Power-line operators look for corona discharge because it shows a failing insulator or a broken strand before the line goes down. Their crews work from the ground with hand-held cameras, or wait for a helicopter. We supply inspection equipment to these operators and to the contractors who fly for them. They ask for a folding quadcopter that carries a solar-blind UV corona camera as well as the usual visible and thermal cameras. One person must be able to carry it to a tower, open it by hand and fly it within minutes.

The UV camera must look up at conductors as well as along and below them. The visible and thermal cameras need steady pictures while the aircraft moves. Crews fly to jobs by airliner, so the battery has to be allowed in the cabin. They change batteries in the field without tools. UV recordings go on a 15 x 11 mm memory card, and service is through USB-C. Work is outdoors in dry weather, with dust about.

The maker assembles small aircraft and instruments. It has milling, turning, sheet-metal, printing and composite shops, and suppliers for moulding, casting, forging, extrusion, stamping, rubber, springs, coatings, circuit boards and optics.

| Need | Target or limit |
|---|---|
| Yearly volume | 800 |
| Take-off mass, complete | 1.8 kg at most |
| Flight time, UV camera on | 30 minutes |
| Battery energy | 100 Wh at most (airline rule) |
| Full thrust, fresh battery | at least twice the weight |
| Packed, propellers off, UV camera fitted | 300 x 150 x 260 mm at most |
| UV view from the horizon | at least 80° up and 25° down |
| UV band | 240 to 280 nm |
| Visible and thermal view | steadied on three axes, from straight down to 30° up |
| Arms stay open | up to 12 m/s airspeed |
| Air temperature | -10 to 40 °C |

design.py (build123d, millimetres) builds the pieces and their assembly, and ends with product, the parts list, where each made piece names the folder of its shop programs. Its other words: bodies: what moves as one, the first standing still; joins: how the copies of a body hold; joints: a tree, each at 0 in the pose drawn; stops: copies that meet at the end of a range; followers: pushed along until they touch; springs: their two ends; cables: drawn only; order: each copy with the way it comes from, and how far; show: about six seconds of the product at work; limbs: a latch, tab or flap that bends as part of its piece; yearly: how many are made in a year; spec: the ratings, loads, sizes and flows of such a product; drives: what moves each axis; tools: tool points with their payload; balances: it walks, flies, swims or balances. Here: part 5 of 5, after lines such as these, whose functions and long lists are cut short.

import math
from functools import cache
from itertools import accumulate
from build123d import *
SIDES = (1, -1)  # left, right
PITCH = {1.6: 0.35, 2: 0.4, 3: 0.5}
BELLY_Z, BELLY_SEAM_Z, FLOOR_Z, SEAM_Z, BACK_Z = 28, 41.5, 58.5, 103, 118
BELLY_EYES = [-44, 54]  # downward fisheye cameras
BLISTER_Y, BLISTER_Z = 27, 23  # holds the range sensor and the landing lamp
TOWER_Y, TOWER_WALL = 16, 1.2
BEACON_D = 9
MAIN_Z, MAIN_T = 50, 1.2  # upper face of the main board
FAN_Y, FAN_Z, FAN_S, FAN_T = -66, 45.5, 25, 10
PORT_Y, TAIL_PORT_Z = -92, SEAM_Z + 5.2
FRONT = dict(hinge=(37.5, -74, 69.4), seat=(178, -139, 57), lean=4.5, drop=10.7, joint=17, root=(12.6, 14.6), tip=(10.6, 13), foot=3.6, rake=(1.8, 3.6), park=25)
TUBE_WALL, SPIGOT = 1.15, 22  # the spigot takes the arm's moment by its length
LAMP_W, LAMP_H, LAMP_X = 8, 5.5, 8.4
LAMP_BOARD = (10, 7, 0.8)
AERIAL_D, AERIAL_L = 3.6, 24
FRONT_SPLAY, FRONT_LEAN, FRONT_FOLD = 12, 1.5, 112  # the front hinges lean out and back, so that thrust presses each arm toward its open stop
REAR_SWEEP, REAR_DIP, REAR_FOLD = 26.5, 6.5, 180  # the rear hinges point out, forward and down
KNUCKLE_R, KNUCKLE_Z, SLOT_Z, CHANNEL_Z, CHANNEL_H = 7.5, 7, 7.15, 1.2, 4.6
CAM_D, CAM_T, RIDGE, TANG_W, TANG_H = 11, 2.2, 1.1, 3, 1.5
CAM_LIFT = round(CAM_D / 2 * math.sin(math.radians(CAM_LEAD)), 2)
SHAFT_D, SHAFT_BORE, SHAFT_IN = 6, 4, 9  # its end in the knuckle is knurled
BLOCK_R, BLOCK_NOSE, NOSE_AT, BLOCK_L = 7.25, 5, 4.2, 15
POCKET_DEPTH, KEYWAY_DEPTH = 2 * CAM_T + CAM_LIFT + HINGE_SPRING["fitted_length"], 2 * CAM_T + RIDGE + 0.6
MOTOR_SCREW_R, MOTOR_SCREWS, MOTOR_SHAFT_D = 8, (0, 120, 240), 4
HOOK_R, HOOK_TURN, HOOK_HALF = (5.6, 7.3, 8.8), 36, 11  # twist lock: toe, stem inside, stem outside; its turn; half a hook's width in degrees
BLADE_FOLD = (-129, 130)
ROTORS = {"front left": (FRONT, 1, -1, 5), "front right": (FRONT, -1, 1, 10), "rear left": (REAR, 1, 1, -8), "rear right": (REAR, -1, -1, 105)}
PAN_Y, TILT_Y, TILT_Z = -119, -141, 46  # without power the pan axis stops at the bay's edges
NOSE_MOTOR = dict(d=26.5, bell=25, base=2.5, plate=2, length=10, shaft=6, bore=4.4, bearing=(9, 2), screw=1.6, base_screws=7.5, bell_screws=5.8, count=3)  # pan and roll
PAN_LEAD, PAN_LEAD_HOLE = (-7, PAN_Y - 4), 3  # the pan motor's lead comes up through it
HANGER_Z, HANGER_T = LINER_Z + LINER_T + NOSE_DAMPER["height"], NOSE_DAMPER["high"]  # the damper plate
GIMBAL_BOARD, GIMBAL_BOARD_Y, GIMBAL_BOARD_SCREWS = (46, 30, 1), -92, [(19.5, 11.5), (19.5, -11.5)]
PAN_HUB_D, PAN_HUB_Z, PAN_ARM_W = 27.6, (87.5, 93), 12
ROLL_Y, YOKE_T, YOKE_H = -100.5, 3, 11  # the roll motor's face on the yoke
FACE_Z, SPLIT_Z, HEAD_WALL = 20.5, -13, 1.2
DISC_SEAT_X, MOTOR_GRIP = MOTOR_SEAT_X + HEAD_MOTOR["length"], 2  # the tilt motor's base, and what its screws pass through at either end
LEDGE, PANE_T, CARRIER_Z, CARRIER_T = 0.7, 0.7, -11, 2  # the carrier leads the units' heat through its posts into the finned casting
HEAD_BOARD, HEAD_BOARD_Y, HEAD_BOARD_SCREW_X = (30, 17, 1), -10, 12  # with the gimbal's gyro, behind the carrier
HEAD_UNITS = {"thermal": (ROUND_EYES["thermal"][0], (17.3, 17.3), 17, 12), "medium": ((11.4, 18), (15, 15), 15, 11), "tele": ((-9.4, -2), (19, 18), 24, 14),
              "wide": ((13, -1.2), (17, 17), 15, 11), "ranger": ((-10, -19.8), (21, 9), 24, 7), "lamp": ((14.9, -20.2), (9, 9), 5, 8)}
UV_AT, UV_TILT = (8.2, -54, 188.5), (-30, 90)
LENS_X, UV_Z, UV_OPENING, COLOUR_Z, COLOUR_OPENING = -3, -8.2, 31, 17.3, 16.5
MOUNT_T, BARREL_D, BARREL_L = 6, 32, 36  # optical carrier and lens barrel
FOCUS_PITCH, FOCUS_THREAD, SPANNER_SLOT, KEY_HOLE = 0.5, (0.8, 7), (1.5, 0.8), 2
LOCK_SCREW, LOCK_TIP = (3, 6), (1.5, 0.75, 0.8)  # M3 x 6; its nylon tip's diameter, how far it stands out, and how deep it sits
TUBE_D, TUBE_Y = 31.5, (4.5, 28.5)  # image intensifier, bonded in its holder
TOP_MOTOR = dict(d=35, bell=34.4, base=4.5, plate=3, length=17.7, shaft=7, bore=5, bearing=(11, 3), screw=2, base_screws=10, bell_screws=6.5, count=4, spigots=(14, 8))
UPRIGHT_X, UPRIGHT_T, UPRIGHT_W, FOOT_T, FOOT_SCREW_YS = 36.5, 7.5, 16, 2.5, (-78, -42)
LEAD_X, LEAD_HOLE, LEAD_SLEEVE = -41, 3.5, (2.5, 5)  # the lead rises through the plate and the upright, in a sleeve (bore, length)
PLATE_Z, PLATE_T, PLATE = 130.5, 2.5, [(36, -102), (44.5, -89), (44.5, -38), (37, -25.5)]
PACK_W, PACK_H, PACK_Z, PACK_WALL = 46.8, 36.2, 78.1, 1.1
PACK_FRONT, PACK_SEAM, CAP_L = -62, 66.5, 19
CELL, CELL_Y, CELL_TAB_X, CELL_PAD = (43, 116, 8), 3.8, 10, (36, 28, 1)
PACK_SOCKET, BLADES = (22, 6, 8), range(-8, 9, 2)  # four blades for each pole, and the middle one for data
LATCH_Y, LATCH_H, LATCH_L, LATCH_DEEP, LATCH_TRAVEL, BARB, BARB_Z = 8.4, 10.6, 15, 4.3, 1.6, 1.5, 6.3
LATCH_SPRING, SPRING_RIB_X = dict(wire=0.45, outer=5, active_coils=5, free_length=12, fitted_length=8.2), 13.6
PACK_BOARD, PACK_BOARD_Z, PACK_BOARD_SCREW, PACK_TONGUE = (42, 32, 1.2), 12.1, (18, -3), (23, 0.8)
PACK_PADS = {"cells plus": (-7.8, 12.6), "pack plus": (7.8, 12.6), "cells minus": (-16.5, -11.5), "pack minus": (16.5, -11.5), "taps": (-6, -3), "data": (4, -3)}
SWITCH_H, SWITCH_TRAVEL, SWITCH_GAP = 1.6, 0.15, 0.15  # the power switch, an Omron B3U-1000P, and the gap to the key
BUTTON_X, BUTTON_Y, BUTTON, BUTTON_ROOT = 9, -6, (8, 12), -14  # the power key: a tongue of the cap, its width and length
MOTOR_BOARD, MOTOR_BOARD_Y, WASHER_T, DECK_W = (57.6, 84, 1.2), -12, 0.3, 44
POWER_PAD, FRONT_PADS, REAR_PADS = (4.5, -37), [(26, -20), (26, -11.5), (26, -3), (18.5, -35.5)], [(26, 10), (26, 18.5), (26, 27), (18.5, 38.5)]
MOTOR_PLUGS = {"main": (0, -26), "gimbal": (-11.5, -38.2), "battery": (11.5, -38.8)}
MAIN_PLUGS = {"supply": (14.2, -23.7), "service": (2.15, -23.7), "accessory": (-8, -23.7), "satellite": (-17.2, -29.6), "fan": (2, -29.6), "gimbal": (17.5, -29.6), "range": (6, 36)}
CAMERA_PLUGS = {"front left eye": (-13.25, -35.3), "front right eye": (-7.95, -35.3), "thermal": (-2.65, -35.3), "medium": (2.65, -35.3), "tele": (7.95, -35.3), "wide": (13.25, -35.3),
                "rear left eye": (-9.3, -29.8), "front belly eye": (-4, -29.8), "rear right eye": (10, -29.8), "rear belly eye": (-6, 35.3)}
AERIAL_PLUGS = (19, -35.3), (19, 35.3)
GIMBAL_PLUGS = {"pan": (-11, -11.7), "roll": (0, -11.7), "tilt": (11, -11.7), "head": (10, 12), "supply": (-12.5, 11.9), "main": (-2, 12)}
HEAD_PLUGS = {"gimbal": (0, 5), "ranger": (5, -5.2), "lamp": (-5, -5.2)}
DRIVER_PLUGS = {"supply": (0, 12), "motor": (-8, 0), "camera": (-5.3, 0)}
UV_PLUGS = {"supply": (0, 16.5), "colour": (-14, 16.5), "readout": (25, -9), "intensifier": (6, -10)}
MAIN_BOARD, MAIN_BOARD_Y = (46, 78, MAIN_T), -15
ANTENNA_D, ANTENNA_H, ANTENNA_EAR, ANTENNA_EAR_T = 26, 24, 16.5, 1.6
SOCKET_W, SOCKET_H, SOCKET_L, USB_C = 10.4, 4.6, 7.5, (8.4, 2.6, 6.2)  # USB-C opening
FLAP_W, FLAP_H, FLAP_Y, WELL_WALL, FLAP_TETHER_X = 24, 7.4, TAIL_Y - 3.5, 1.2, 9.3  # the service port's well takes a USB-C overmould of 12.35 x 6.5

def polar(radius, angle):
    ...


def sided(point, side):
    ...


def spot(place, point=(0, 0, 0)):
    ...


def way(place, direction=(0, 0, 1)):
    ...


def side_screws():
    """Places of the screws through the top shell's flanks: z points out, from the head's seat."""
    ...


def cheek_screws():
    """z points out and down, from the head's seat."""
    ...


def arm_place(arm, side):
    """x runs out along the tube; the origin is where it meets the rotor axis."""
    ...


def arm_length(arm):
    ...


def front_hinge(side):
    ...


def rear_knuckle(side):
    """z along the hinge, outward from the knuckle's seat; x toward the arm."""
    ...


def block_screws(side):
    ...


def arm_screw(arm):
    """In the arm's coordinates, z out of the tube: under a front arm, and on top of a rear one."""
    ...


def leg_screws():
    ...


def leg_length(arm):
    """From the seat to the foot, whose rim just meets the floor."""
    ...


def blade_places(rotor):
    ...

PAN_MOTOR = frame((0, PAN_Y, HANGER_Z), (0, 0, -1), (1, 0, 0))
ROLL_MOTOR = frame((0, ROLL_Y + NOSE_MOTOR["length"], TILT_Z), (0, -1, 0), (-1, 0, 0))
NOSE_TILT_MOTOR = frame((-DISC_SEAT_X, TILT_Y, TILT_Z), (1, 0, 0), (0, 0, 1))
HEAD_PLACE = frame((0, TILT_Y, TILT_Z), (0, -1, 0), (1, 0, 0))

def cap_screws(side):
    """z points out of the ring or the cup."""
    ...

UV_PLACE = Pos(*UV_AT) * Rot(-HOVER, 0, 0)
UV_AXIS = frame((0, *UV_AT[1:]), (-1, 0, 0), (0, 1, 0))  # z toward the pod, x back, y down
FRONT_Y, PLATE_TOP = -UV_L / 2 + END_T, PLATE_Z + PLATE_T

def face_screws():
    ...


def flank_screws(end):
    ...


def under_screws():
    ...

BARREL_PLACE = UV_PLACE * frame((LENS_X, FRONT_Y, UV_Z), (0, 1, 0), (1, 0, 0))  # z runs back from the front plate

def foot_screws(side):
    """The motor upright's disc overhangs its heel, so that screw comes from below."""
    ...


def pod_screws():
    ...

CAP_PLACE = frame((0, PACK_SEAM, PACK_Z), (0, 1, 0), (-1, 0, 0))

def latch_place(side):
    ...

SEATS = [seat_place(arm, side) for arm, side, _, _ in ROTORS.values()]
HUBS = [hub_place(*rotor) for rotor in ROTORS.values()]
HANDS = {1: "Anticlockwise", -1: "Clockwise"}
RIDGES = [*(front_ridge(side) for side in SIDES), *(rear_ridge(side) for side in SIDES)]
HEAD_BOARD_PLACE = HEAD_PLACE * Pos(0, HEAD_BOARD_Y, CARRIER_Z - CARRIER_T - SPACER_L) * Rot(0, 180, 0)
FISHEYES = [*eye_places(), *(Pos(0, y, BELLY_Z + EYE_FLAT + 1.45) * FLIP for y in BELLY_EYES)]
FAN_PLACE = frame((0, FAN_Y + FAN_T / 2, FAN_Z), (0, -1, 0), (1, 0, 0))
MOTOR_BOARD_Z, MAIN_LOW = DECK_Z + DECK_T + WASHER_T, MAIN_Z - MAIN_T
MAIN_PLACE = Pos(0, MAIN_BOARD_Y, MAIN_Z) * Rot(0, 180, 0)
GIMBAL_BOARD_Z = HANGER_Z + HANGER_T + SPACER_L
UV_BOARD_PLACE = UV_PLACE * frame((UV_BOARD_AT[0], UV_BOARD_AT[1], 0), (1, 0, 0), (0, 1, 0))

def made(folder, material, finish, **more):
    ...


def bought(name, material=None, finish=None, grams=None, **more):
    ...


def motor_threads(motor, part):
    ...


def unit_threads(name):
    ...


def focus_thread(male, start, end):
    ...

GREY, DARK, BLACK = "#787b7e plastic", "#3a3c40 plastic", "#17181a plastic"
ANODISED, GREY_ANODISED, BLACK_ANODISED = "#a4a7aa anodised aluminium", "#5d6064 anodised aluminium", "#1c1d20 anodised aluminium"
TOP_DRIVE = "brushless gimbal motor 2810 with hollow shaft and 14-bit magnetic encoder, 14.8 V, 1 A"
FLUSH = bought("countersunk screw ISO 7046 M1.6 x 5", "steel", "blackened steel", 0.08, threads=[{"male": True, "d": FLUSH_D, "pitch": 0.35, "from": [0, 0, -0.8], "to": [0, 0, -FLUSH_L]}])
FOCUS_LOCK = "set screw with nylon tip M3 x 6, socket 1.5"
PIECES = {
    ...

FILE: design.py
    "Wide camera": bought("camera module, 48 MP, 24 mm equivalent, with serialiser, 5 V 0.7 W over its coaxial lead", "glass and lcp", BLACK, 7, threads=unit_threads("wide")),
    "Laser rangefinder": bought("laser rangefinder module, 1800 m, 3.3 V 1 W", "aluminium and glass", "#c8cacc plastic", 10, threads=unit_threads("ranger")),
    "Infrared lamp": bought("infrared LED lamp module, 850 nm, 3.3 V 0.5 W", "aluminium and pc", "#d9dadb plastic", 1.5, threads=unit_threads("lamp")),
    "Thermal window": bought("germanium window, coated, 10.6 x 0.7", "germanium", "#4f8a5a gloss paint", 0.33),
    "Medium window": bought("cover glass, coated, 19 x 14 x 0.7", "glass", "#11161a gloss paint", 0.4),
    "Tele window": bought("cover glass, coated, 21 x 20 x 0.7", "glass", "#10201a gloss paint", 0.6),
    "Wide window": bought("cover glass, coated, 12.6 x 0.7", "glass", "clear", 0.2),
    "Rangefinder window": bought("cover glass, coated, 24 x 10 x 0.7", "glass", "clear", 0.4),
    "Lamp window": bought("diffusing cover glass, 9.8 x 0.7", "glass", "#e4e6e8 plastic", 0.1),

    "Bracket": made("bracket", "aluminium 6061-T6", GREY_ANODISED),
    "Bracket screw": bought("ISO4762 M2.5x6", finish="blackened steel"),
    "Accessory plug": bought("USB-C plug, right-angled, moulded on its lead, 20 V 3 A", "pvc and steel", BLACK, 2),
    "Top damper": made("top_damper", "silicone", "black rubber"),
    "Base plate": made("base_plate", "aluminium 6061-T6", GREY_ANODISED),
    "Catch screw, thread lock": bought("low-head shoulder screw M2, shoulder 3 x 10, head 6.5", "stainless steel", "blackened steel", 1, threads=[{"male": True, "d": 2, "pitch": PITCH[2], "from": [0, 0, 0], "to": [0, 0, -PLATE_T]}]),
    "Crossbar dowel": bought("ISO2338 2x6"),
    "Lead sleeve": bought("PVC sleeve, bore 2.5, wall 0.5, 5 long", "pvc", "black rubber", 0.03),
    "Crossbar": made("crossbar", "aluminium 6061-T6", ANODISED),
    "Motor upright": made("motor_upright", "aluminium 6061-T6", ANODISED),
    "Idle upright": made("idle_upright", "aluminium 6061-T6", ANODISED),
    "Tilt motor base": bought(TOP_DRIVE, "aluminium", BLACK_ANODISED, 9, threads=motor_threads(TOP_MOTOR, "base")),
    "Tilt motor stator": bought(TOP_DRIVE, "copper and electrical steel", "copper", 22),
    "Tilt motor bearing": bought(TOP_DRIVE, "steel", "steel", 0.7),
    "Tilt motor bell": bought(TOP_DRIVE, "aluminium and neodymium", BLACK_ANODISED, 16, threads=motor_threads(TOP_MOTOR, "bell")),
    "Tilt bell screw, thread lock": bought("ISO7045 M2x4"),
    "Tilt driver board": made("tilt_driver_board", "FR4", "black"),
    "Pod cover": made("pod_cover", "aluminium 6061-T6", ANODISED),
    "Pod screw": FLUSH,
    "Housing screw": FLUSH,
    "Camera housing": made("camera_housing", "aluminium 6063-T6", ANODISED),
    "Front plate": made("front_plate", "aluminium 6061-T6", ANODISED),
    "Rear cover": made("rear_cover", "aluminium 6061-T6", ANODISED),
    "Optical carrier": made("optical_carrier", "aluminium 6061-T6", BLACK_ANODISED, threads=focus_thread(False, *((LENS_X, y, UV_Z) for y in (FRONT_Y, FRONT_Y + MOUNT_T)))),
    "Tube holder": made("tube_holder", "aluminium 6061-T6", BLACK_ANODISED),
    "Card flap": made("card_flap", "silicone", "black rubber"),
    "Idle hub": made("idle_hub", "aluminium 7075-T6", "aluminium"),
    "Tilt stop pin": bought("slotted spring pin ISO 8752 1.5 x 4, heavy duty, 1.58 kN", "spring steel", "oiled spring steel", 0.033, flexible=True),
    "Lens barrel": made("lens_barrel", "aluminium 6061-T6", BLACK_ANODISED, threads=focus_thread(True, *((0, 0, z) for z in FOCUS_THREAD))),
    "Focus lock screw": bought(FOCUS_LOCK, "steel, 45H", "black steel", 0.19, threads=[{"male": True, "d": LOCK_SCREW[0], "pitch": PITCH[3], "from": [0, 0, LOCK_TIP[1]], "to": [0, 0, LOCK_SCREW[1]]}]),
    "Focus lock tip": bought(FOCUS_LOCK, "pa66", "white nylon", 0.003),
    "UV window": bought("fused silica window 29 x 2", "glass", "clear", 2.9),
    "UV front lens": bought("calcium fluoride lens, meniscus, 24 mm, f 52", "glass", "#b9bec4 gloss paint", 3.9),
    "UV second lens": bought("calcium fluoride lens, biconvex, 20 mm, f 24", "glass", "clear", 4),
    "UV third lens": bought("fused silica lens, biconcave, 18 mm, f -14", "glass", "clear", 2.1),
    "UV rear lens": bought("calcium fluoride lens, meniscus, 16 mm, f 53", "glass", "clear", 1),
    "Solar-blind filter": bought("solar-blind filter stack, 240 to 280 nm, 25 x 10", "glass", "#3b2f52 gloss paint", 11),
    "Light seal": bought("foam ring 27 x 19 x 6, black, open-cell, self-adhesive", "foam", "black rubber", 0.1),
    "Image intensifier": bought("image intensifier 18 mm, caesium telluride, with wrap-round supply, 3.3 V 0.1 W", "ceramic and glass, potted", "#e2ddd0 plastic", 48),
    "UV readout": bought("fibre taper with 1080p camera sensor and serialiser, 3.3 V over its coaxial lead", "glass and FR4", BLACK, 6),
    "Colour camera": bought("camera module, 4K, 20 degree lens, with serialiser, 3.3 V over its coaxial lead", "glass and aluminium", BLACK, 9),
    "Colour window": bought("cover glass, coated, 17 x 1.2", "glass", "clear", 0.7),
    "UV camera board": made("uv_camera_board", "FR4", "black"),
    "Video processor": bought("video processor, BGA 14 x 14, 3 W", "silicon and epoxy", BLACK, 0.7),
    "Video processor pad": bought("thermal pad 14 x 14 x 6, 6 W/mK", "silicone", "#8fa6c4 rubber", 3.6),
}


def copies(name, count, first=1):
    return [f"{name}-{k}" for k in range(first, first + count)]


def ones(*names):
    return [f"{name}-1" for name in names]


def listed(vector):
    return [round(v, 5) for v in vector]


def joint(name, kind, on, place, moves=None, sense=1, **more):
    return {"name": name, "type": kind, "on": on, "moves": moves or name, "at": listed(spot(place)), "axis": listed(way(place) * sense), **more}


def put(names, toward=None, travel=15, **more):
    """toward: a vector, or a place whose z is the way that the copies come from."""
    step = {"put": [names] if isinstance(names, str) else names, **more}
    return step if toward is None else {**step, "from": listed(way(toward) if isinstance(toward, Location) else toward), "travel": travel}


def screwed(name, places, first=1):
    return [put(f"{name}-{k}", place, 12) for k, place in enumerate(places, first)]


def group(name, steps, toward=None, travel=15, **more):
    return [{"group": name, "steps": steps}, put("@" + name, toward, travel, **more)]


def motor_unit(kind, k):
    """The fixed and the turning copies of a bought motor."""
    return [f"{kind} base-{k}", f"{kind} stator-{k}", *copies(f"{kind} bearing", 2, 2 * k - 1)], [f"{kind} bell-{k}"]


def parked(name):
    """How far a rotor is turned to lay its blades at their parking angle to the arm, for folding."""
    arm, side, hand, heading = ROTORS[name]
    x, y, _ = way(arm_place(arm, side), (1, 0, 0))
    return round((math.degrees(math.atan2(y, x)) + side * arm["park"] - heading) * hand % 180)


def lead(d, finish, *stops):
    """A cable through (body, point, point, ...) runs."""
    points = [(body, Vector(point)) for body, *run in stops for point in run]
    turns = [((points[min(k + 1, len(points) - 1)][1] - here).normalized() if k < len(points) - 1 else Vector()) + ((here - points[k - 1][1]).normalized() if k else Vector()) for k, (_, here) in enumerate(points)]
    return {"d": d, "finish": finish, "through": [[body, listed(point), listed(turn.normalized())] for (body, point), turn in zip(points, turns)]}


def strand(stops, off, angle):
    """The runs of one wire in a loom: off from its middle, at an angle round it."""
    through, out = lead(1, "", *stops)["through"], []
    side = Vector(through[0][2]).cross(Vector(0.3, 0.4, 0.87))
    for body, point, along in through:
        along = Vector(along)
        side = (side - along * side.dot(along)).normalized()
        u, v = polar(off, angle)
        out.append((body, Vector(point) + side * u + along.cross(side) * v))
    return out


def twin(d, finishes, *stops):
    """A supply's two leads, side by side."""
    return [lead(d, finish, *strand(stops, 0.52 * d, angle)) for finish, angle in zip(finishes, (0, 180))]


ABOVE, BELOW, AHEAD, BEHIND, LEFT, RIGHT = (0, 0, 1), (0, 0, -1), (0, -1, 0), (0, 1, 0), (1, 0, 0), (-1, 0, 0)
RED, BLACK_WIRE, COAX, FLAT = "red rubber", "black rubber", "grey rubber", "#b8731f plastic"
PAIR = RED, BLACK_WIRE
BODIES, JOINS, JOINTS, STOPS, FOLLOWERS, SPRINGS, DRIVES, CABLES, ARM_STEPS, PROPELLER_STEPS = {"frame": ["Middle shell-1"]}, [], [], [], [], [], [], [], [], []
MOTOR_BOARD_TOP, MAIN_FACE = MOTOR_BOARD_Z + MOTOR_BOARD[2], MAIN_PLACE * Pos(0, 0, MAIN_T)


def plugged(face, at, rise=2.6):
    """A lead's last two points, where it goes into a socket on a board's face."""
    return [spot(face, (*at, rise)), spot(face, (*at, 0))]


for k, (name, (arm, side, hand, heading)) in enumerate(ROTORS.items(), 1):
    front, n, seat, hub_at, ridge, along = arm is FRONT, 1 + (side < 0), SEATS[k - 1], HUBS[k - 1], RIDGES[k - 1], arm_place(arm, side)
    end, limb, rotor, slider = "Front" if front else "Rear", f"{name} arm", f"{name} rotor", f"{name} cam"
    tube_copy, leg, lens, knuckle, cam = f"{end} arm-{n}", f"{end} leg-{n}", f"{end} lamp lens-{n}", f"{name.capitalize()} knuckle-1", f"{end} cam-{n}"
    sliding, spring, lamp, aerial_copy = (f"{piece}-{k}" for piece in ("Sliding cam", "Hinge spring", "Lamp board", "Radio aerial"))
    hub_copy, bell_copy = (f"{HANDS[hand]} {piece}-{1 if front else 2}" for piece in ("hub", "motor bell"))
    fixed, turning = motor_unit("Rotor motor", k)[0], [bell_copy, f"Rotor motor magnets-{k}"]
    motor_copies, rivets, blades = copies("Motor screw, thread lock", 3, 3 * k - 2), copies("Blade rivet", 2, 2 * k - 1), copies(f"{HANDS[hand]} blade", 2, 1 if front else 3)
    pivot, up = front_hinge(side) if front else rear_knuckle(side), way(seat)

    BODIES[limb] = [tube_copy, leg, lens, knuckle, f"Arm screw-{k}", lamp, aerial_copy, *fixed, *motor_copies, *copies("Leg screw", 2, 2 * k - 1), *([spring] if front else [cam, f"Hinge shaft-{n}", f"Shaft sleeve-{n}", f"Circlip-{n}"])]
    BODIES[slider] = [sliding]
    BODIES[rotor] = [*turning, f"Propeller spring-{k}", hub_copy, f"Hub plate-{k}", *rivets]
    JOINS += [[knuckle, tube_copy, "glue"], [lens, tube_copy, "glue"], [lamp, lens, "glue"], [aerial_copy, leg, "glue"]]
    if front:
        JOINS += [[f"Hinge pin-{n}", "Middle shell-1", "press"], [f"Hinge bush-{n}", cam, "press"]]
    else:  # the shaft's knurl is set into the knuckle hot, like an insert
        JOINS += [[f"Hinge shaft-{n}", knuckle, "press"], [f"Shaft sleeve-{n}", f"Hinge shaft-{n}", "glue"], [f"Circlip-{n}", f"Hinge shaft-{n}", "snap"]]
    fold = FRONT_FOLD if front else REAR_FOLD
    JOINTS += [joint(f"{name} fold", "hinge", "frame", pivot, limb, side if front else -side, range=[0, fold], holds_by=[sliding, cam], after={**({f"rear {name[6:]} rotor": parked(f"rear {name[6:]}"), f"rear {name[6:]} fold": REAR_FOLD} if front else {}), rotor: parked(name)}, lifted=True),
               joint(slider, "slide", limb if front else "frame", ridge, sense=-1, range=[0 if front else -CAM_LIFT, RIDGE - CAM_LIFT]),
               joint(rotor, "hinge", limb, hub_at, sense=hand)]
    STOPS += [{"joint": f"{name} fold", "at": at, "between": [knuckle, "Middle shell-1" if front else f"Hinge block-{n}"]} for at in (0, fold)]
    FOLLOWERS.append({"joint": slider, "between": [sliding, cam], "toward": -1})
    SPRINGS.append({"copy": spring, "from": [limb if front else "frame", listed(spot(ridge, (0, 0, CAM_T + CAM_LIFT - POCKET_DEPTH)))], "to": [slider, listed(spot(ridge, (0, 0, -CAM_T)))]})
    DRIVES.append({"joint": rotor, "by": [fixed[0], turning[0]], "rated": 0.1, "peak": 0.2, "speed": 45000})
    for j, (blade, place) in enumerate(zip(blades, blade_places(ROTORS[name])), 1):
        BODIES[f"{name} blade {j}"] = [blade]
        JOINTS.append(joint(f"{name} blade {j}", "hinge", rotor, place, sense=hand, range=list(BLADE_FOLD), holds_by="load"))

    steps = [put(tube_copy), put([*fixed, *turning], seat, 25), put(motor_copies, -up, 20), put(lens, -up), put(lamp, -up),
             *group(f"{name} leg", [put(leg), put(aerial_copy, seat, 45)], -up), *screwed("Leg screw", [seat * place for place in leg_screws()], 2 * k - 1),
             put(knuckle, way(along, RIGHT), SPIGOT + 8), *screwed("Arm screw", [along * arm_screw(arm)], k)]
    if front:
        steps += [*(put(copy, -way(pivot), 20) for copy in (spring, sliding, cam)), put(f"Hinge bush-{n}", pivot, 20)]
        ARM_STEPS += [*group(limb, steps, way(pivot, (side, 0, 0)), 30), put(f"Hinge pin-{n}", pivot, 30)]
    else:
        steps += [put(copy, -way(pivot), 30) for copy in (f"Hinge shaft-{n}", f"Shaft sleeve-{n}", cam, sliding, spring)]
        steps += [put(f"Hinge block-{n}", -way(pivot), 30), put(f"Circlip-{n}", -way(pivot), 6)]
        ARM_STEPS += [*group(limb, steps, block_screws(side)[0], 30), *screwed("Block screw", block_screws(side), 3 * n - 2)]
    JOINS += [[hub_copy, bell_copy, "snap"], [f"Propeller spring-{k}", bell_copy, "press"]]
    PROPELLER_STEPS += [put(f"Propeller spring-{k}", seat), *group(f"{name} propeller", [put(hub_copy), put(blades, seat), put(f"Hub plate-{k}", seat), put(rivets, seat)], seat,
                                                                 turn={"at": listed(spot(seat)), "axis": listed(up), "angle": hand * HOOK_TURN})]

    # the arm's loom: three phases, the lamp's pair and the aerial's coaxial lead
    tube_run = [spot(along, (x, 0, 0)) for x in (-20, -60, arm["joint"] + SPIGOT + 8 - arm_length(arm))]
    if front:
        loom = [(limb, *tube_run, *(spot(along, (x - arm_length(arm), side * y, CHANNEL_Z)) for x, y in ((38, 0), (24, 0.3), (15.5, 2), (10.5, 6.5)))),
                ("frame", *(spot(pivot, (side * x, y, z)) for x, y, z in ((4, 10.8, 1), (-4, 11, 0))), sided((27, -64.6, 71.5), side))]
        rise = ("frame", *(sided(point, side) for point in ((21, -66.2, 76), (18, -66, 86), (18, -65.5, 99), (17, -60, 105))))
        ends = [[(x - 3, -50, MOTOR_BOARD_TOP + 4), (x - 1.5, MOTOR_BOARD_Y + y - 4, MOTOR_BOARD_TOP + 3.5), (x, MOTOR_BOARD_Y + y, MOTOR_BOARD_TOP)] for x, y in FRONT_PADS[:3]]
        ends.append(plugged(Pos(0, MOTOR_BOARD_Y, MOTOR_BOARD_TOP), FRONT_PADS[3]))
        to_radio = [(23.5, -69, 63), (23, -71, 57), (25, -66, 51), (25.3, -59, 47.5), (21, -53, 45.8), (AERIAL_PLUGS[0][0], MAIN_BOARD_Y + AERIAL_PLUGS[0][1], MAIN_LOW)]
    else:
        loom = [(limb, *tube_run, *(spot(along, (x - arm_length(arm), 0, 0)) for x in (30, 16)), *(spot(pivot, point) for point in ((8.5, 0, SHAFT_IN + 2.7), (3, 0, SHAFT_IN + 2.7), (0, 0, SHAFT_IN - 0.5), (0, 0, -BLOCK_L)))),
                ("frame", spot(pivot, (0, 0, -BLOCK_L - 4)), *(sided(point, side) for point in ((11.5, 66.5, 48.5), (6.5, 65.5, 44.6), (3.5, 58, 44), (3.5, 48, 44), (4, 39, 44), (6, 31, 49), (9, 25, 54))))]
        rise = ("frame", *(sided(point, side) for point in ((11, 15, 54.5), (15.5, 8, 54.3), (22, 8, 55), (25.3, 8, 61), (25.9, 8, 76), (25.9, 8, 90))))
        ends = [plugged(Pos(0, MOTOR_BOARD_Y, MOTOR_BOARD_Z), pad, -2.5) for pad in REAR_PADS[:3]]
        ends.append([(25.5, 14, 96.5), (24.5, 28, 98), (23, 32.5, MOTOR_BOARD_TOP), *plugged(Pos(0, MOTOR_BOARD_Y, MOTOR_BOARD_TOP), REAR_PADS[3])])
        to_radio = [(14, 27, 51), (17.5, 26, 46.5), (19, 22.5, 45.6), (AERIAL_PLUGS[1][0], MAIN_BOARD_Y + AERIAL_PLUGS[1][1], MAIN_LOW)]
    for j in range(3):
        u, v = polar(0.75, 120 * j)
        winding = (limb, *(spot(seat, (x + u, v, z)) for x, z in ((-MOTOR_SCREW_R, 3.4), (-MOTOR_SCREW_R, -2), (-11, -7.5))))
        CABLES.append(lead(1.2, BLACK_WIRE, winding, *strand([*loom, rise], 0.72, 120 * j), ("frame", *(sided(tuple(point), side) for point in ends[j]))))
    CABLES.append(lead(0.8, RED, (limb, spot(seat, (LAMP_X - LAMP_BOARD[2], 0, -9)), spot(seat, (-4, 1.5, -9.5))), *strand([*loom, rise], 1.35, 60), ("frame", *(sided(tuple(point), side) for point in ends[3]))))
    CABLES.append(lead(0.8, COAX, (limb, spot(seat, (-arm["rake"][1], 0, 1.5 + AERIAL_L - leg_length(arm))), spot(seat, (-4, 0, -14)), spot(seat, (-9.5, -1, -10.5))), *strand(loom, 1.35, 180), ("frame", *(sided(point, side) for point in to_radio))))

(pan_fixed, pan_bell), (roll_fixed, roll_bell), (tilt_fixed, tilt_bell), (top_fixed, top_bell) = motor_unit("Nose motor", 1), motor_unit("Nose motor", 2), motor_unit("Head motor", 1), motor_unit("Tilt motor", 1)
NOSE_SCREWS = [copies("Nose motor screw, thread lock", 3, first) for first in (1, 4, 7, 10)]
TILT_SCREWS, DAMPERS = [copies("Head motor screw, thread lock", 3, first) for first in (1, 4)], [*copies("Nose damper", 2), *copies("Rear nose damper", 2)]
SENSORS = dict(zip(HEAD_UNITS, ones("Thermal camera", "Medium camera", "Tele camera", "Wide camera", "Laser rangefinder", "Infrared lamp")))
WINDOWS = ones("Thermal window", "Medium window", "Tele window", "Wide window", "Rangefinder window", "Lamp window")
OPTICS = ones("UV rear lens", "UV third lens", "UV second lens", "UV front lens", "UV window", "Solar-blind filter")
CELLS, TRAYS, LATCHES = copies("Cell", 4), copies("Battery tray", 2), copies("Battery latch", 2)
BODIES.update({
    "fan": ["Fan impeller-1"],
    "battery": [*TRAYS, *CELLS, *ones("Cell pad", "Battery cap", "Gauge window", "Battery socket", "Battery board"), *copies("Battery board screw", 2), *copies("Latch spring", 2)],
    "left latch": LATCHES[:1], "right latch": LATCHES[1:],
    "pan link": [*pan_bell, "Pan arm-1", *roll_fixed, *NOSE_SCREWS[1], *NOSE_SCREWS[2]],
    "roll link": [*roll_bell, *tilt_fixed, *NOSE_SCREWS[3], *TILT_SCREWS[0], *copies("Yoke cap screw", 4), *ones("Roll yoke", "Motor cap", "Bearing cap", "Idle bearing outer ring")],
    "nose head": [*tilt_bell, *SENSORS.values(), *WINDOWS, *copies("Carrier screw", 4), *copies("Head back screw", 4), *copies("Head board spacer", 2), *copies("Head board washer", 2),
                  *copies("Head board screw", 2), *copies("Sensor screw", 12), *copies("Head pin screw", 2), *TILT_SCREWS[1], "Tilt stop pin-2",
                  *ones("Head shell", "Head back", "Head carrier", "Head board", "Head pin", "Idle bearing inner ring")],
    "UV camera": [*top_bell, *OPTICS, *copies("Tilt bell screw, thread lock", 4), *copies("Housing screw", 14), *copies("UV board screw", 2), "Idle bearing inner ring-2",
                  *ones("Camera housing", "Front plate", "Rear cover", "Optical carrier", "Tube holder", "Card flap", "Idle hub", "Tilt stop pin", "Lens barrel", "Light seal", "Image intensifier", "UV readout",
                        "Focus lock screw", "Focus lock tip", "Colour camera", "Colour window", "UV camera board", "Video processor", "Video processor pad")]})
JOINTS += [joint("fan", "hinge", "frame", FAN_PLACE),
           joint("battery", "slide", "frame", CAP_PLACE, range=[0, 140], comes_out=True, after={"left latch": LATCH_TRAVEL, "right latch": LATCH_TRAVEL}, holds_by=[LATCHES[0], "Middle shell-1"]),
           *(joint(f"{hand} latch", "slide", "battery", latch_place(side), sense=-1, range=[0, LATCH_TRAVEL]) for hand, side in zip(("left", "right"), SIDES)),
           # the gimbals' ranges are their controllers'; the stops lie beyond
           joint("nose pan", "hinge", "frame", PAN_MOTOR, "pan link", -1, range=[-60, 60]),
           joint("nose roll", "hinge", "pan link", ROLL_MOTOR, "roll link", range=[-47, 47]),
           joint("nose tilt", "hinge", "roll link", NOSE_TILT_MOTOR, "nose head", -1, range=[-90, 50]),
           joint("UV tilt", "hinge", "frame", UV_AXIS, "UV camera", range=list(UV_TILT))]
STOPS += [{"joint": "battery", "at": 0, "between": ["Battery socket-1", "Blade connector-1"]}]
for k, (hand, side) in enumerate(zip(("left", "right"), SIDES), 1):
    STOPS += [{"joint": f"{hand} latch", "at": at, "between": [f"Battery latch-{k}", "Battery cap-1"]} for at in (0, LATCH_TRAVEL)]
    SPRINGS.append({"copy": f"Latch spring-{k}", **{end: [body, listed(spot(latch_place(side), (LATCH_L / 2, 0, z)))] for end, body, z in (("from", "battery", -LATCH_SPRING["fitted_length"]), ("to", f"{hand} latch", 0))}})
DRIVES += [{"joint": f"nose {axis}", "by": [f"Nose motor base-{k}", f"Nose motor bell-{k}"], "rated": 0.02, "peak": 0.04, "speed": 100} for k, axis in enumerate(("pan", "roll"), 1)]
DRIVES += [{"joint": "nose tilt", "by": ["Head motor base-1", "Head motor bell-1"], "rated": 0.008, "peak": 0.016, "speed": 100}]
DRIVES += [{"joint": "UV tilt", "by": ["Tilt motor base-1", "Tilt motor bell-1"], "rated": 0.08, "peak": 0.15, "speed": 90}]


def joined(how, base, *others):
    return [[other, base, how] for other in others]

# The thermal pads stick by their own tack
# The battery's case is welded by ultrasound, at a ridge on each seam that isn't drawn
JOINS += [*joined("glue", "Top shell-1", *ones("Antenna tower", "Accessory socket", "Service socket")), *joined("press", "Top shell-1", "Port flap-1", *copies("Insert", 4)),
          *joined("glue", "Middle shell-1", "Bay liner-1", "Fan frame-1", *copies("Dust mesh", 2), *copies("Fisheye camera", 4)), *joined("glue", "Bottom shell-1", "Range sensor-1", *copies("Fisheye camera", 2, 5)),
          ["Fan mesh-1", "Fan frame-1", "glue"], ["Gauge window-1", "Battery cap-1", "glue"], ["Loom bush-1", "Damper plate-1", "glue"], *joined("press", "Crossbar-1", *copies("Crossbar dowel", 2)),
          ["Beacon-1", "Antenna tower-1", "glue"], ["Deck pad-1", "Deck-1", "glue"], ["Processor-1", "Main board-1", "solder"], ["Processor pad-1", "Processor-1", "glue"],
          *joined("weld", TRAYS[0], TRAYS[1], "Battery cap-1"), [TRAYS[1], "Battery cap-1", "weld"], *joined("glue", TRAYS[0], CELLS[0], "Battery socket-1"), *([upper, lower, "glue"] for lower, upper in zip(CELLS, CELLS[1:])), ["Cell pad-1", CELLS[1], "glue"],
          *(join for plate in ones("Bay liner", "Damper plate") for join in joined("snap", plate, *DAMPERS)),
          *(join for plate in ones("Bracket", "Base plate") for join in joined("snap", plate, *copies("Top damper", 4))),
          *joined("glue", "Head shell-1", *WINDOWS),
          *([f"Idle bearing {race} ring-{k}", seat, how] for k, seats in enumerate((ones("Head pin", "Bearing cap"), ones("Idle hub", "Idle upright")), 1) for race, seat, how in zip(("inner", "outer"), seats, ("glue", "press"))),
          ["Accessory plug-1", "Accessory socket-1", "press"], ["Idle hub-1", "Camera housing-1", "glue"], ["Tilt stop pin-1", "Idle hub-1", "press"], ["Tilt stop pin-2", "Head pin-1", "press"], ["Lead sleeve-1", "Base plate-1", "glue"], ["Card flap-1", "Rear cover-1", "press"],
          *joined("glue", "Lens barrel-1", *OPTICS, "Light seal-1"), *joined("glue", "Optical carrier-1", *ones("Colour camera", "Colour window")), *joined("glue", "Image intensifier-1", *ones("Tube holder", "UV readout")),
          ["Video processor-1", "UV camera board-1", "solder"], ["Video processor pad-1", "Video processor-1", "glue"]]

LENS_FRONT, LENS_BACK = -way(BARREL_PLACE), way(BARREL_PLACE)
HEAD_STEPS = [put("Head back-1"), *group("head carrier", [put("Head carrier-1"), put(list(SENSORS.values()), AHEAD), put(copies("Sensor screw", 12), BEHIND), put(copies("Head board spacer", 2), BEHIND),
                                                          put("Head board-1", BEHIND), put(copies("Head board washer", 2), BEHIND), put(copies("Head board screw", 2), BEHIND)], AHEAD),
              put(copies("Carrier screw", 4), AHEAD, 35),
              *group("head front", [put("Head shell-1"), put(WINDOWS, BEHIND, 40), put([*tilt_fixed, *tilt_bell], RIGHT), put(TILT_SCREWS[1], LEFT, 65)], AHEAD, 40), put(copies("Head back screw", 4), BEHIND)]
GIMBAL_STEPS = [*group("pan link", [put("Pan arm-1"), put([*pan_fixed, *pan_bell], ABOVE), put(NOSE_SCREWS[1], BELOW)]),
                *group("roll link", [put("Roll yoke-1"), put([*roll_fixed, *roll_bell], BEHIND), put(NOSE_SCREWS[3], AHEAD), *group("nose head", HEAD_STEPS, AHEAD, 50),
                                     *group("head pin", [put("Head pin-1"), put("Tilt stop pin-2", LEFT)], LEFT), put(copies("Head pin screw", 2), LEFT),
                                     *group("nose bearing", [put("Bearing cap-1"), put(ones("Idle bearing inner ring", "Idle bearing outer ring"), RIGHT)], LEFT), *screwed("Yoke cap screw", cap_screws(1)),
                                     put(TILT_SCREWS[0], RIGHT), put("Motor cap-1", RIGHT), *screwed("Yoke cap screw", cap_screws(-1), 3)], AHEAD), put(NOSE_SCREWS[2], BEHIND)]
UV_STEPS = [put("Camera housing-1"), put([*top_fixed, *top_bell], RIGHT), put(copies("Tilt bell screw, thread lock", 4), LEFT, 6),
            *group("idle hub", [put("Idle hub-1"), put("Tilt stop pin-1", LEFT)], LEFT),
            *group("optics", [put("Optical carrier-1"), *group("UV lens", [put("Lens barrel-1"), *(put(copy, LENS_FRONT, 30) for copy in OPTICS[:-1]), put(OPTICS[-1], LENS_BACK), put("Light seal-1", LENS_BACK)], LENS_BACK),
                              put(ones("Focus lock screw", "Focus lock tip"), RIGHT),
                              put("Colour camera-1", LENS_BACK), put("Colour window-1", LENS_FRONT)], LENS_FRONT, 45),
            *group("detector", [put("Tube holder-1"), put("Image intensifier-1", LENS_FRONT), put("UV readout-1", LENS_BACK),
                                *group("UV board", [put("UV camera board-1"), put("Video processor-1", LEFT), put("Video processor pad-1", LEFT)], LEFT), put(copies("UV board screw", 2), LEFT)],
                   path=[[-1.2, 0, 0], listed(LENS_BACK * 70)]),  # it slides in clear of the wall, and moves over to squeeze the pad
            put("Front plate-1", LENS_FRONT), put("Rear cover-1", LENS_BACK), put("Card flap-1", LENS_BACK),
            *screwed("Housing screw", [UV_PLACE * place for place in (*face_screws(), *flank_screws(-1), *flank_screws(1), *under_screws())]),
            put("Motor upright-1", RIGHT), put(copies("Tilt motor screw, thread lock", 4), RIGHT), put("Tilt driver board-1", RIGHT), put(copies("Driver board screw", 2), RIGHT),
            put("Pod cover-1", RIGHT), *screwed("Pod screw", pod_screws()), *group("crossbar", [put("Crossbar-1"), put("Crossbar dowel-1", LEFT), put("Crossbar dowel-2", RIGHT)], LEFT), put(copies("Crossbar screw, thread lock", 2, 3), RIGHT),
            *group("idle upright", [put("Idle upright-1"), put(["Idle bearing inner ring-2", "Idle bearing outer ring-2"], RIGHT)], LEFT), put(copies("Crossbar screw, thread lock", 2), LEFT),
            put("Base plate-1", BELOW), put("Lead sleeve-1", BELOW), *screwed("Foot screw, thread lock", [place for side in SIDES for place in foot_screws(side)]),
            *group("bracket", [put("Bracket-1"), put(copies("Top damper", 4), ABOVE)], BELOW, 25), put(copies("Catch screw, thread lock", 2), BELOW, 20)]
BATTERY_STEPS = [put(TRAYS[0]), *(put(cell, ABOVE, 25) for cell in CELLS), put("Cell pad-1", ABOVE, 35), put("Battery socket-1", ABOVE), put(TRAYS[1], ABOVE, 25),
                 *group("battery cap", [put("Battery cap-1"), put("Gauge window-1", AHEAD, 20), put("Battery board-1", AHEAD), put(copies("Battery board screw", 2), AHEAD, 20),
                                        *(step for k, side in enumerate(SIDES, 1) for step in group(f"latch {k}", [put(f"Battery latch-{k}"), put(f"Latch spring-{k}", (-side, 0, 0))], AHEAD, 20))], BEHIND)]
AIRCRAFT_STEPS = [put("Middle shell-1"), *(put(f"Dust mesh-{k}", BELOW, 20) for k in (1, 2)), *ARM_STEPS, *group("cooling fan", [put(ones("Fan frame", "Fan impeller")), put("Fan mesh-1", AHEAD)], BELOW, 30),
         *group("main board", [put("Main board-1"), put("Processor-1", BELOW), put("Processor pad-1", BELOW)], BELOW), put(copies("Sink spacer", 4), BELOW), put("Heat sink-1", BELOW), put(copies("Sink screw", 4), BELOW),
         put("Blade connector-1", ABOVE, 45), put(copies("Connector screw", 2), ABOVE, 45),
         put("Deck-1", ABOVE), put(["Deck pad-1", *copies("Deck washer", 4)], ABOVE), put("Motor board-1", ABOVE), put(copies("Deck screw", 4), ABOVE),
         *group("gimbal hanger", [put("Bay liner-1"), put(DAMPERS, ABOVE), put("Damper plate-1", ABOVE), put(["Loom bush-1", *copies("Gimbal board spacer", 4)], ABOVE), put("Gimbal board-1", ABOVE),
                                  put(copies("Gimbal board screw", 4), ABOVE)], ABOVE, 80), put(copies("Liner screw", 2), ABOVE), *screwed("Cheek screw", cheek_screws()),
         *group("nose gimbal", GIMBAL_STEPS, BELOW, 80), put(NOSE_SCREWS[0], ABOVE),
         *(put([f"Fisheye camera-{k}", f"Fisheye lens-{k}"], ABOVE) for k in (1, 2, 3, 4)),
         *group("back", [put("Top shell-1"), put([*copies("Insert", 4), "Accessory socket-1"], ABOVE), put("Service socket-1", BEHIND), put("Port flap-1", BEHIND), put("Satellite antenna-1", ABOVE),
                         put(copies("Antenna screw", 2), ABOVE), *group("tower", [put("Antenna tower-1"), put("Beacon-1", BELOW, 35)], ABOVE, 35)], ABOVE, 20), *screwed("Shell screw", side_screws()),
         # the belly closes last, once every lead is plugged into the main board
         *group("belly", [put("Bottom shell-1"), *(put([f"Fisheye camera-{k}", f"Fisheye lens-{k}"], BELOW) for k in (5, 6)), put("Range sensor-1", BELOW)], BELOW, 30), put(copies("Belly screw", 4), BELOW, 20),
         put("Accessory plug-1", ABOVE), *group("UV unit", UV_STEPS, ABOVE, 20), put(copies("Bracket screw", 2), ABOVE, 30), put(copies("Bracket screw", 2, 3), ABOVE, 15)]
ORDER = [*BATTERY_STEPS, *group("aircraft", AIRCRAFT_STEPS, AHEAD, 145, aside={latch: [-side * LATCH_TRAVEL, 0, 0] for latch, side in zip(LATCHES, SIDES)}), *PROPELLER_STEPS]


# Supply and drivers
# Pack: four cells in series, 14.8 V, 40 A peak, through the battery board's fuses (2 x 25 A) and protection switches, two flat bus strips and the blade connector to the motor board.
#   The middle blade carries the gauge's one-wire report (cells, current, charge, temperature) on to the flight controller. The strips (6 x 0.4, insulated) lie one on the other,
#   so that their fields cancel at the compass; they and the cells' straps are drawn as round leads of their thickness
# Motor board, 14.8 V 40 A: a three-phase bridge and a shunt for each rotor motor (three wires an arm; limited to 12 A in a phase and 9 A from the pack, 36 A for all four), 9 V for the gate drivers,
#   3.3 V for its own controllers only, a switch and two resistors for each arm's lamp, a 3 A fuse for the main board's lead and a 2 A fuse for the gimbal board's.
# Main board, 14.8 V 2.5 A: 5 V 3 A for fan, range sensor, satellite receiver with compass, beacon, and over a coaxial lead each for the six fisheyes and the head's four cameras; 3.3 V 3 A for processor,
#   flight controller and inertial sensor; a coaxial lead to each leg's aerial; USB 2 on both sockets. The accessory socket gets battery voltage, fused at 2 A, only once the payload's resistor is read.
# Gimbal board, 14.8 V 2 A: a driver and an encoder input for each nose motor (0.5 A), and 3.3 V 0.5 A for the head board with its gyro, the rangefinder and the lamp.
# Tilt driver board, 14.8 V 1.5 A from the accessory plug: driver and encoder input of the tilt motor (1 A); the lead runs on through the hollow shaft.
# UV camera board, 14.8 V 0.5 A: 3.3 V 3 A for intensifier, readout, colour camera, card and video processor.
# The leads of gimbal motors, lamps and sensors are fine looms of several AWG 32 cores, each drawn as one of their joint thickness; data runs with each supply pair. The gimbal's cores are threaded with their contacts on, and then clicked into their housings.
# The gimbal's looms are taped where they pass metal, and each arm's wires are staked with silicone in the pod and at the board; neither is drawn
# No motor has a brake. There is no wired stop button: the hand controller stops the motors, and the battery's button cuts all.
def to_main(plug):
    return plugged(MAIN_FACE, (MAIN_PLUGS | CAMERA_PLUGS)[plug], 3.2)


def from_motors(plug):
    return plugged(Pos(0, MOTOR_BOARD_Y, MOTOR_BOARD_TOP), MOTOR_PLUGS[plug], 4.5)[::-1]


def from_nose(side):
    """From over the gimbal board, down behind the bay liner and through the front slot in the floor, to the main board."""
    return [sided(point, side) for point in ((9, -74.5, 109), (11, -72, 102), (13, -72, 80), (21.5, -74.5, 64), (22.8, -74.5, 57), (18, -67, 49), (16, -58, 45))]


def down_to_main(y, side, plug):
    """Through the middle slot beside the battery, and round the main board's edge."""
    return [*(sided((x, y, z), side) for x, z in ((25.6, 101), (25.6, 80), (25.2, 58), (25, 49), (22.5, 45.6))), *to_main(plug)]


def from_gimbal(plug):
    return plugged(Pos(0, GIMBAL_BOARD_Y, GIMBAL_TOP), GIMBAL_PLUGS[plug], 2.8)[::-1]


def placed(place, *points):
    return [spot(place, point) for point in points]


def pack_pad(name):
    return plugged(CAP_PLACE * Pos(0, 0, PACK_BOARD_Z), PACK_PADS[name], -3)


def cell_tab(k, side, out=3):
    return Vector(side * CELL_TAB_X, CELL_Y + CELL[1] / 2 + out, PACK_Z - PACK_H / 2 + PACK_WALL + (k + 0.5) * CELL[2])


GIMBAL_TOP, GIMBAL_FRONT, ROLL_BACK = GIMBAL_BOARD_Z + GIMBAL_BOARD[2], GIMBAL_BOARD_Y - GIMBAL_BOARD[1] / 2, ROLL_Y + NOSE_MOTOR["length"]
STRIP_Z, STRIP_YS = 93.85, (-52, -48, -20, 0, 28, 56, 60)
DRIVER_BACK = UV_AXIS * Pos(0, 0, UPRIGHT_X + UPRIGHT_T)
NOSE_LOOM = [("frame", (0, GIMBAL_FRONT, GIMBAL_TOP + 3.2), (0, PAN_Y + 5, GIMBAL_TOP + 2.5), (0, PAN_Y, HANGER_Z + 2.5)),
             ("pan link", (0, PAN_Y, PAN_HUB_Z[0] + 1.5), (0, PAN_Y + 4, PAN_HUB_Z[0] - 3.5), (0, ROLL_BACK - 6, PAN_HUB_Z[0] - 5), (0, ROLL_BACK + 1, PAN_HUB_Z[0] - 5.3), (0, ROLL_BACK + 4, PAN_HUB_Z[0] - 10), (0, ROLL_BACK + 4, TILT_Z + 14))]
YOKE_LOOM = [("pan link", (0, ROLL_BACK + 4, TILT_Z + 3.5), (0, ROLL_BACK + 0.5, TILT_Z)),
             ("roll link", (0, ROLL_Y - 1.5, TILT_Z), (-4, ROLL_Y - 5, TILT_Z), (-19, ROLL_Y - 5.4, TILT_Z), (-29.5, -112.5, TILT_Z), (-33, -120, TILT_Z), (-37.4, TILT_Y + 14.5, TILT_Z), (-38.4, TILT_Y + 9, TILT_Z))]
HEAD_LOOM = [*NOSE_LOOM, *YOKE_LOOM, ("roll link", (-38.4, TILT_Y + 2.6, TILT_Z), (-35.8, TILT_Y, TILT_Z)), ("nose head", *placed(HEAD_PLACE, (-26, 0, 0), (-22.8, 0, -3.5), (-22.8, 0, -12.5), (-19.5, 0, -16.5)))]
HEAD_FACE = HEAD_BOARD_PLACE * Pos(0, 0, HEAD_BOARD[2])
for j, name in enumerate(("thermal", "medium", "tele", "wide")):  # each camera's micro-coaxial lead runs through all three axes to the main board
    x, y = HEAD_UNITS[name][0]
    to_nose = ("frame", *from_nose(-1)[::-1], (-4, GIMBAL_BOARD_Y + 5, GIMBAL_TOP + 3.6), (-8.5, GIMBAL_BOARD_Y - 2, GIMBAL_TOP + 3.6))
    CABLES.append(lead(0.5, COAX, ("frame", *to_main(name)[::-1]), *strand([to_nose], 0.4, 90 * j), *strand(HEAD_LOOM, 1.35, (62, 85, -62, -85)[j]),
                       ("nose head", *placed(HEAD_PLACE, (x - 3, 0.8 * y + 2, -15), (x, y, CARRIER_Z)))))
for name in ("ranger", "lamp"):
    x, y = HEAD_UNITS[name][0]
    CABLES.append(lead(1 if name == "ranger" else 0.8, BLACK_WIRE, ("nose head", *placed(HEAD_PLACE, (x, y, CARRIER_Z), (x, y - 0.5, -16), (0.8 * x, 0.9 * y, -19.3)), *plugged(HEAD_FACE, HEAD_PLUGS[name], 3))))
for sign, hand, pole, finish in ((1, "left", "plus", RED), (-1, "right", "minus", BLACK_WIRE)):
    level = STRIP_Z + sign * 0.32
    strip = [(sign * 6, PACK_FRONT + PACK_SOCKET[1], PACK_Z + 2), (sign * 4, -55.6, 84), (sign * 0.6, -55.6, 92.6), *((0, y, level) for y in STRIP_YS), (sign * 2, 67, 92)]
    CABLES += [lead(0.6, finish, ("battery", *strip, *([(-7, 71, 80), (-13, 73, 68)] if sign < 0 else []), *pack_pad(f"pack {pole}"))),
               lead(0.6, "nickel", ("battery", cell_tab(3 * (sign > 0), 1), cell_tab(3 * (sign > 0), 1, 8), *pack_pad(f"cells {pole}"))),
               lead(2.6, finish, ("frame", (sign * 4.5, PACK_FRONT - 2.5, PACK_Z + 4), (sign * 4.5, -65, 98), (sign * 4.5, -60, 106), (sign * 4.5, -52, 105), (sign * POWER_PAD[0], MOTOR_BOARD_Y + POWER_PAD[1], MOTOR_BOARD_TOP))),
               lead(1, finish, ("frame", (sign, FAN_Y + FAN_T / 2, FAN_Z + 5), (sign, -57, 46), *(point + Vector(0.5 * sign, 0, 0) for point in to_main("fan")))),
               lead(0.8, COAX, ("frame", *placed(FISHEYES[sign < 0], (3, 0, 1.5), (3.5, 0, -3)), *(sided(point, sign) for point in ((23, -114, 109), (24, -98, 110), (20, -80, 111)))),
                    *strand([("frame", *from_nose(sign))], 1.4, 90), ("frame", *to_main(f"front {hand} eye"))),
               lead(0.8, COAX, ("frame", *placed(FISHEYES[2 + (sign < 0)], (0, 0, 1.5), (0, 0, -3)), *(sided(point, sign) for point in ((22.5, 40, 107), (23, -30, 108), (25, -44, 106))), *down_to_main(-45.5, sign, f"rear {hand} eye")))]
for k, side in enumerate((-1, 1, -1)):  # a strap joins each cell to the next, and a sense wire joins the strap to the board
    middle = (cell_tab(k, side, 4.5) + cell_tab(k + 1, side, 4.5)) / 2
    CABLES += [lead(0.6, "nickel", ("battery", cell_tab(k, side), middle, cell_tab(k + 1, side))),
               lead(0.6, "white rubber", ("battery", cell_tab(k + 1, side) + Vector(-3 * side, 0, 0), middle + Vector(-5 * side, 5, 2), *(point + Vector(0.8 - 0.8 * k, 0, 0) for point in pack_pad("taps"))))]
CABLES += [
    lead(1.2, BLACK_WIRE, ("frame", *((*PAN_LEAD, z) for z in (HANGER_Z, HANGER_Z + HANGER_T + 1)), (-9.5, PAN_Y + 3, GIMBAL_TOP + 2), *from_gimbal("pan")[::-1])),
    lead(1.5, BLACK_WIRE, ("frame", *from_gimbal("head"), (8.5, GIMBAL_BOARD_Y - 2, GIMBAL_TOP + 3.6)), *strand(HEAD_LOOM, 0.75, 0), ("nose head", spot(HEAD_PLACE, (-12, -3, -19.6)), *plugged(HEAD_FACE, HEAD_PLUGS["gimbal"], 3))),
    lead(1.2, BLACK_WIRE, ("frame", *from_gimbal("roll")), *strand(NOSE_LOOM, 0.85, 230), ("pan link", (1.5, ROLL_BACK + 3, TILT_Z + 3), (1.8, ROLL_BACK, TILT_Z))),
    lead(1.2, BLACK_WIRE, ("frame", *from_gimbal("tilt")), *strand([*NOSE_LOOM, *YOKE_LOOM], 0.85, 130), ("roll link", (-DISC_SEAT_X, TILT_Y + 5, TILT_Z + 1))),
    *twin(1, PAIR, ("frame", *from_gimbal("supply"), (-11, -70, 110.5), (-11.5, -57, 108), *from_motors("gimbal")[::-1])),
    lead(0.8, BLACK_WIRE, ("frame", *from_gimbal("main")), *strand([("frame", *from_nose(-1))], 1.4, 270), ("frame", *to_main("gimbal"))),
    *twin(1, PAIR, ("frame", *from_motors("main"), (-16, -43, 106.5), (-23.5, -48.5, 104.5), *down_to_main(-48.5, -1, "supply"))),  # with the motors' commands and the pack's report
    lead(0.6, "white rubber", ("battery", (0, PACK_FRONT + PACK_SOCKET[1], PACK_Z + 2), (-1, -56.6, 84), (-5, -56.2, 92.6), *((-6, y, STRIP_Z) for y in STRIP_YS), (-5, 67, 92), *pack_pad("data"))),
    lead(0.8, "white rubber", ("frame", (0, PACK_FRONT - 2.5, PACK_Z + 4), (0, -65, 98), (2, -64, 108), (9, -57, 108.5), *from_motors("battery")[::-1])),
    *twin(0.6, PAIR, ("frame", (0, TOWER_Y - ANTENNA_D / 2, BACK_Z + 3), (0, TOWER_Y - 17.5, BACK_Z + 1), (2, TOWER_Y - 21, BACK_Z - 6), (18, -32, 109), (24, -48, 106), *down_to_main(-48.5, 1, "satellite"))),
    *twin(0.5, PAIR, ("frame", (0, TOWER_Y - BEACON_D / 2 - 1, 145.5), (0, TOWER_Y - 14, 141), (0, TOWER_Y - 15.5, 128), (0, TOWER_Y - ANTENNA_D / 2, BACK_Z + 4.5))),  # beacon
    *twin(0.9, PAIR, ("frame", (0, PORT_Y + SOCKET_H / 2, BACK_Z - SOCKET_L + 1.2), (1, PORT_Y + 7, 113), (8, -72, 112.5), (21, -58, 109), *down_to_main(-51.5, 1, "accessory"))),
    lead(1.2, BLACK_WIRE, ("frame", (0, FLAP_Y - SOCKET_L, TAIL_PORT_Z), (-2, 50, 107.5), (-9, 20, 109), (-11, -40, 109), (-22, -52, 107), *down_to_main(-51.5, -1, "service"))),
    lead(0.8, COAX, ("frame", spot(FISHEYES[4], (0, 0, 1.5)), (0, BELLY_EYES[0], 42), *to_main("front belly eye"))),
    lead(0.8, COAX, ("frame", spot(FISHEYES[5], (0, 0, 1.5)), (0, BELLY_EYES[1] - 4, 41), (3, 30, 41.5), *to_main("rear belly eye"))),
    lead(0.8, FLAT, ("frame", (0, BLISTER_Y, BLISTER_Z + 6), (-3, 24, 40), *to_main("range"))),
    *twin(1.1, 2 * [BLACK_WIRE], ("frame", (-10, PORT_Y, BACK_Z + 8), (-18, -90, 126.5), (-28, -78, 126.5), (-38, -61, 126), *((LEAD_X, UV_AT[1], z) for z in (130, 140, 168)),
                           spot(DRIVER_BACK, (*DRIVER_PLUGS["supply"], 0)))),  # from the accessory plug
    lead(1.2, BLACK_WIRE, ("frame", *plugged(DRIVER_BACK, DRIVER_PLUGS["motor"], -2.6)[::-1], *placed(UV_AXIS, (-3.3, 0, UPRIGHT_X + 3), (-3.3, 0, UPRIGHT_X)))),  # tilt motor and its encoder
    *twin(1, PAIR, ("frame", *placed(DRIVER_BACK, (*DRIVER_PLUGS["camera"], 1), (-3, 0, 3.8), (0, 0, 0), (0, 0, -UPRIGHT_T))),
         ("UV camera", *placed(UV_PLACE, (-27, 0, 0), (-22, 0, 4), (-16, 0, 13), (4, 0, 15)), *plugged(UV_BOARD_PLACE, UV_PLUGS["supply"], -5))),
    *(lead(0.8, finish, ("UV camera", *placed(UV_PLACE, *run), *plugged(UV_BOARD_PLACE, UV_PLUGS[plug], -2))) for plug, finish, run in (
        ("colour", COAX, ((LENS_X, -12, COLOUR_Z), (3, -8, COLOUR_Z))), ("readout", COAX, ((LENS_X + 11, 34, UV_Z), (13, 33.5, UV_Z))), ("intensifier", RED, ((LENS_X + TUBE_D / 2, 12.5, UV_Z),))))]


def flying(turns, **moves):
    return {"move": {**{f"{name} rotor": 360 * turns for name in ROTORS}, **moves}, "seconds": 1.2, "steady": True}


product = {
    "name": "Folding quadcopter with UV corona camera",
    "yearly": 800,
    "balances": True,
    "pieces": PIECES,
    "bodies": BODIES,
    "joins": JOINS,
    "joints": JOINTS,
    "stops": STOPS,
    "followers": FOLLOWERS,
    "springs": SPRINGS,
    "limbs": [{"name": "power key", "of": "Battery cap-1", "box": [[BUTTON_X - BUTTON[0] / 2 - 0.5, BUTTON_ROOT + 1, PACK_BOARD_Z], [BUTTON_X + BUTTON[0] / 2 + 0.5, BUTTON_ROOT + BUTTON[1] + 0.5, CAP_L + 1]],
               "at": listed(spot(CAP_PLACE, (BUTTON_X, BUTTON_ROOT + 1, CAP_L - PACK_WALL / 2))), "axis": listed(way(CAP_PLACE, RIGHT)), "range": [0, round(math.degrees((SWITCH_GAP + SWITCH_TRAVEL) / (BUTTON_Y - BUTTON_ROOT - 1)), 1)]}],
    "drives": DRIVES,
    "tools": [{"on": "UV window-1", "at": listed(spot(BARREL_PLACE, (0, 0, 1))), "payload_kg": 0}, {"on": "Head shell-1", "at": listed(spot(HEAD_PLACE, (0, 0, FACE_Z))), "payload_kg": 0}],
    "cables": CABLES,
    "order": ORDER,
    "show": [flying(3, **{"UV tilt": 45, "nose tilt": 30}), flying(6, **{"UV tilt": 85, "nose pan": 45}), flying(9, **{"UV tilt": 10, "nose pan": -45, "nose tilt": -20, "nose roll": 25}),
             flying(12, **{"UV tilt": -25, "nose pan": 0, "nose tilt": -85, "nose roll": -25}), flying(15, **{"UV tilt": 0, "nose tilt": 0, "nose roll": 0})],
    # watts and hours are those of a flight with the UV camera on, from the 99 Wh pack down to the 15 Wh at which it lands
    "spec": {"grams": 1520, "volts": 14.8, "watts": 190, "run_hours": 0.44, "use": "outdoor", "celsius": [-10, 40]},
}
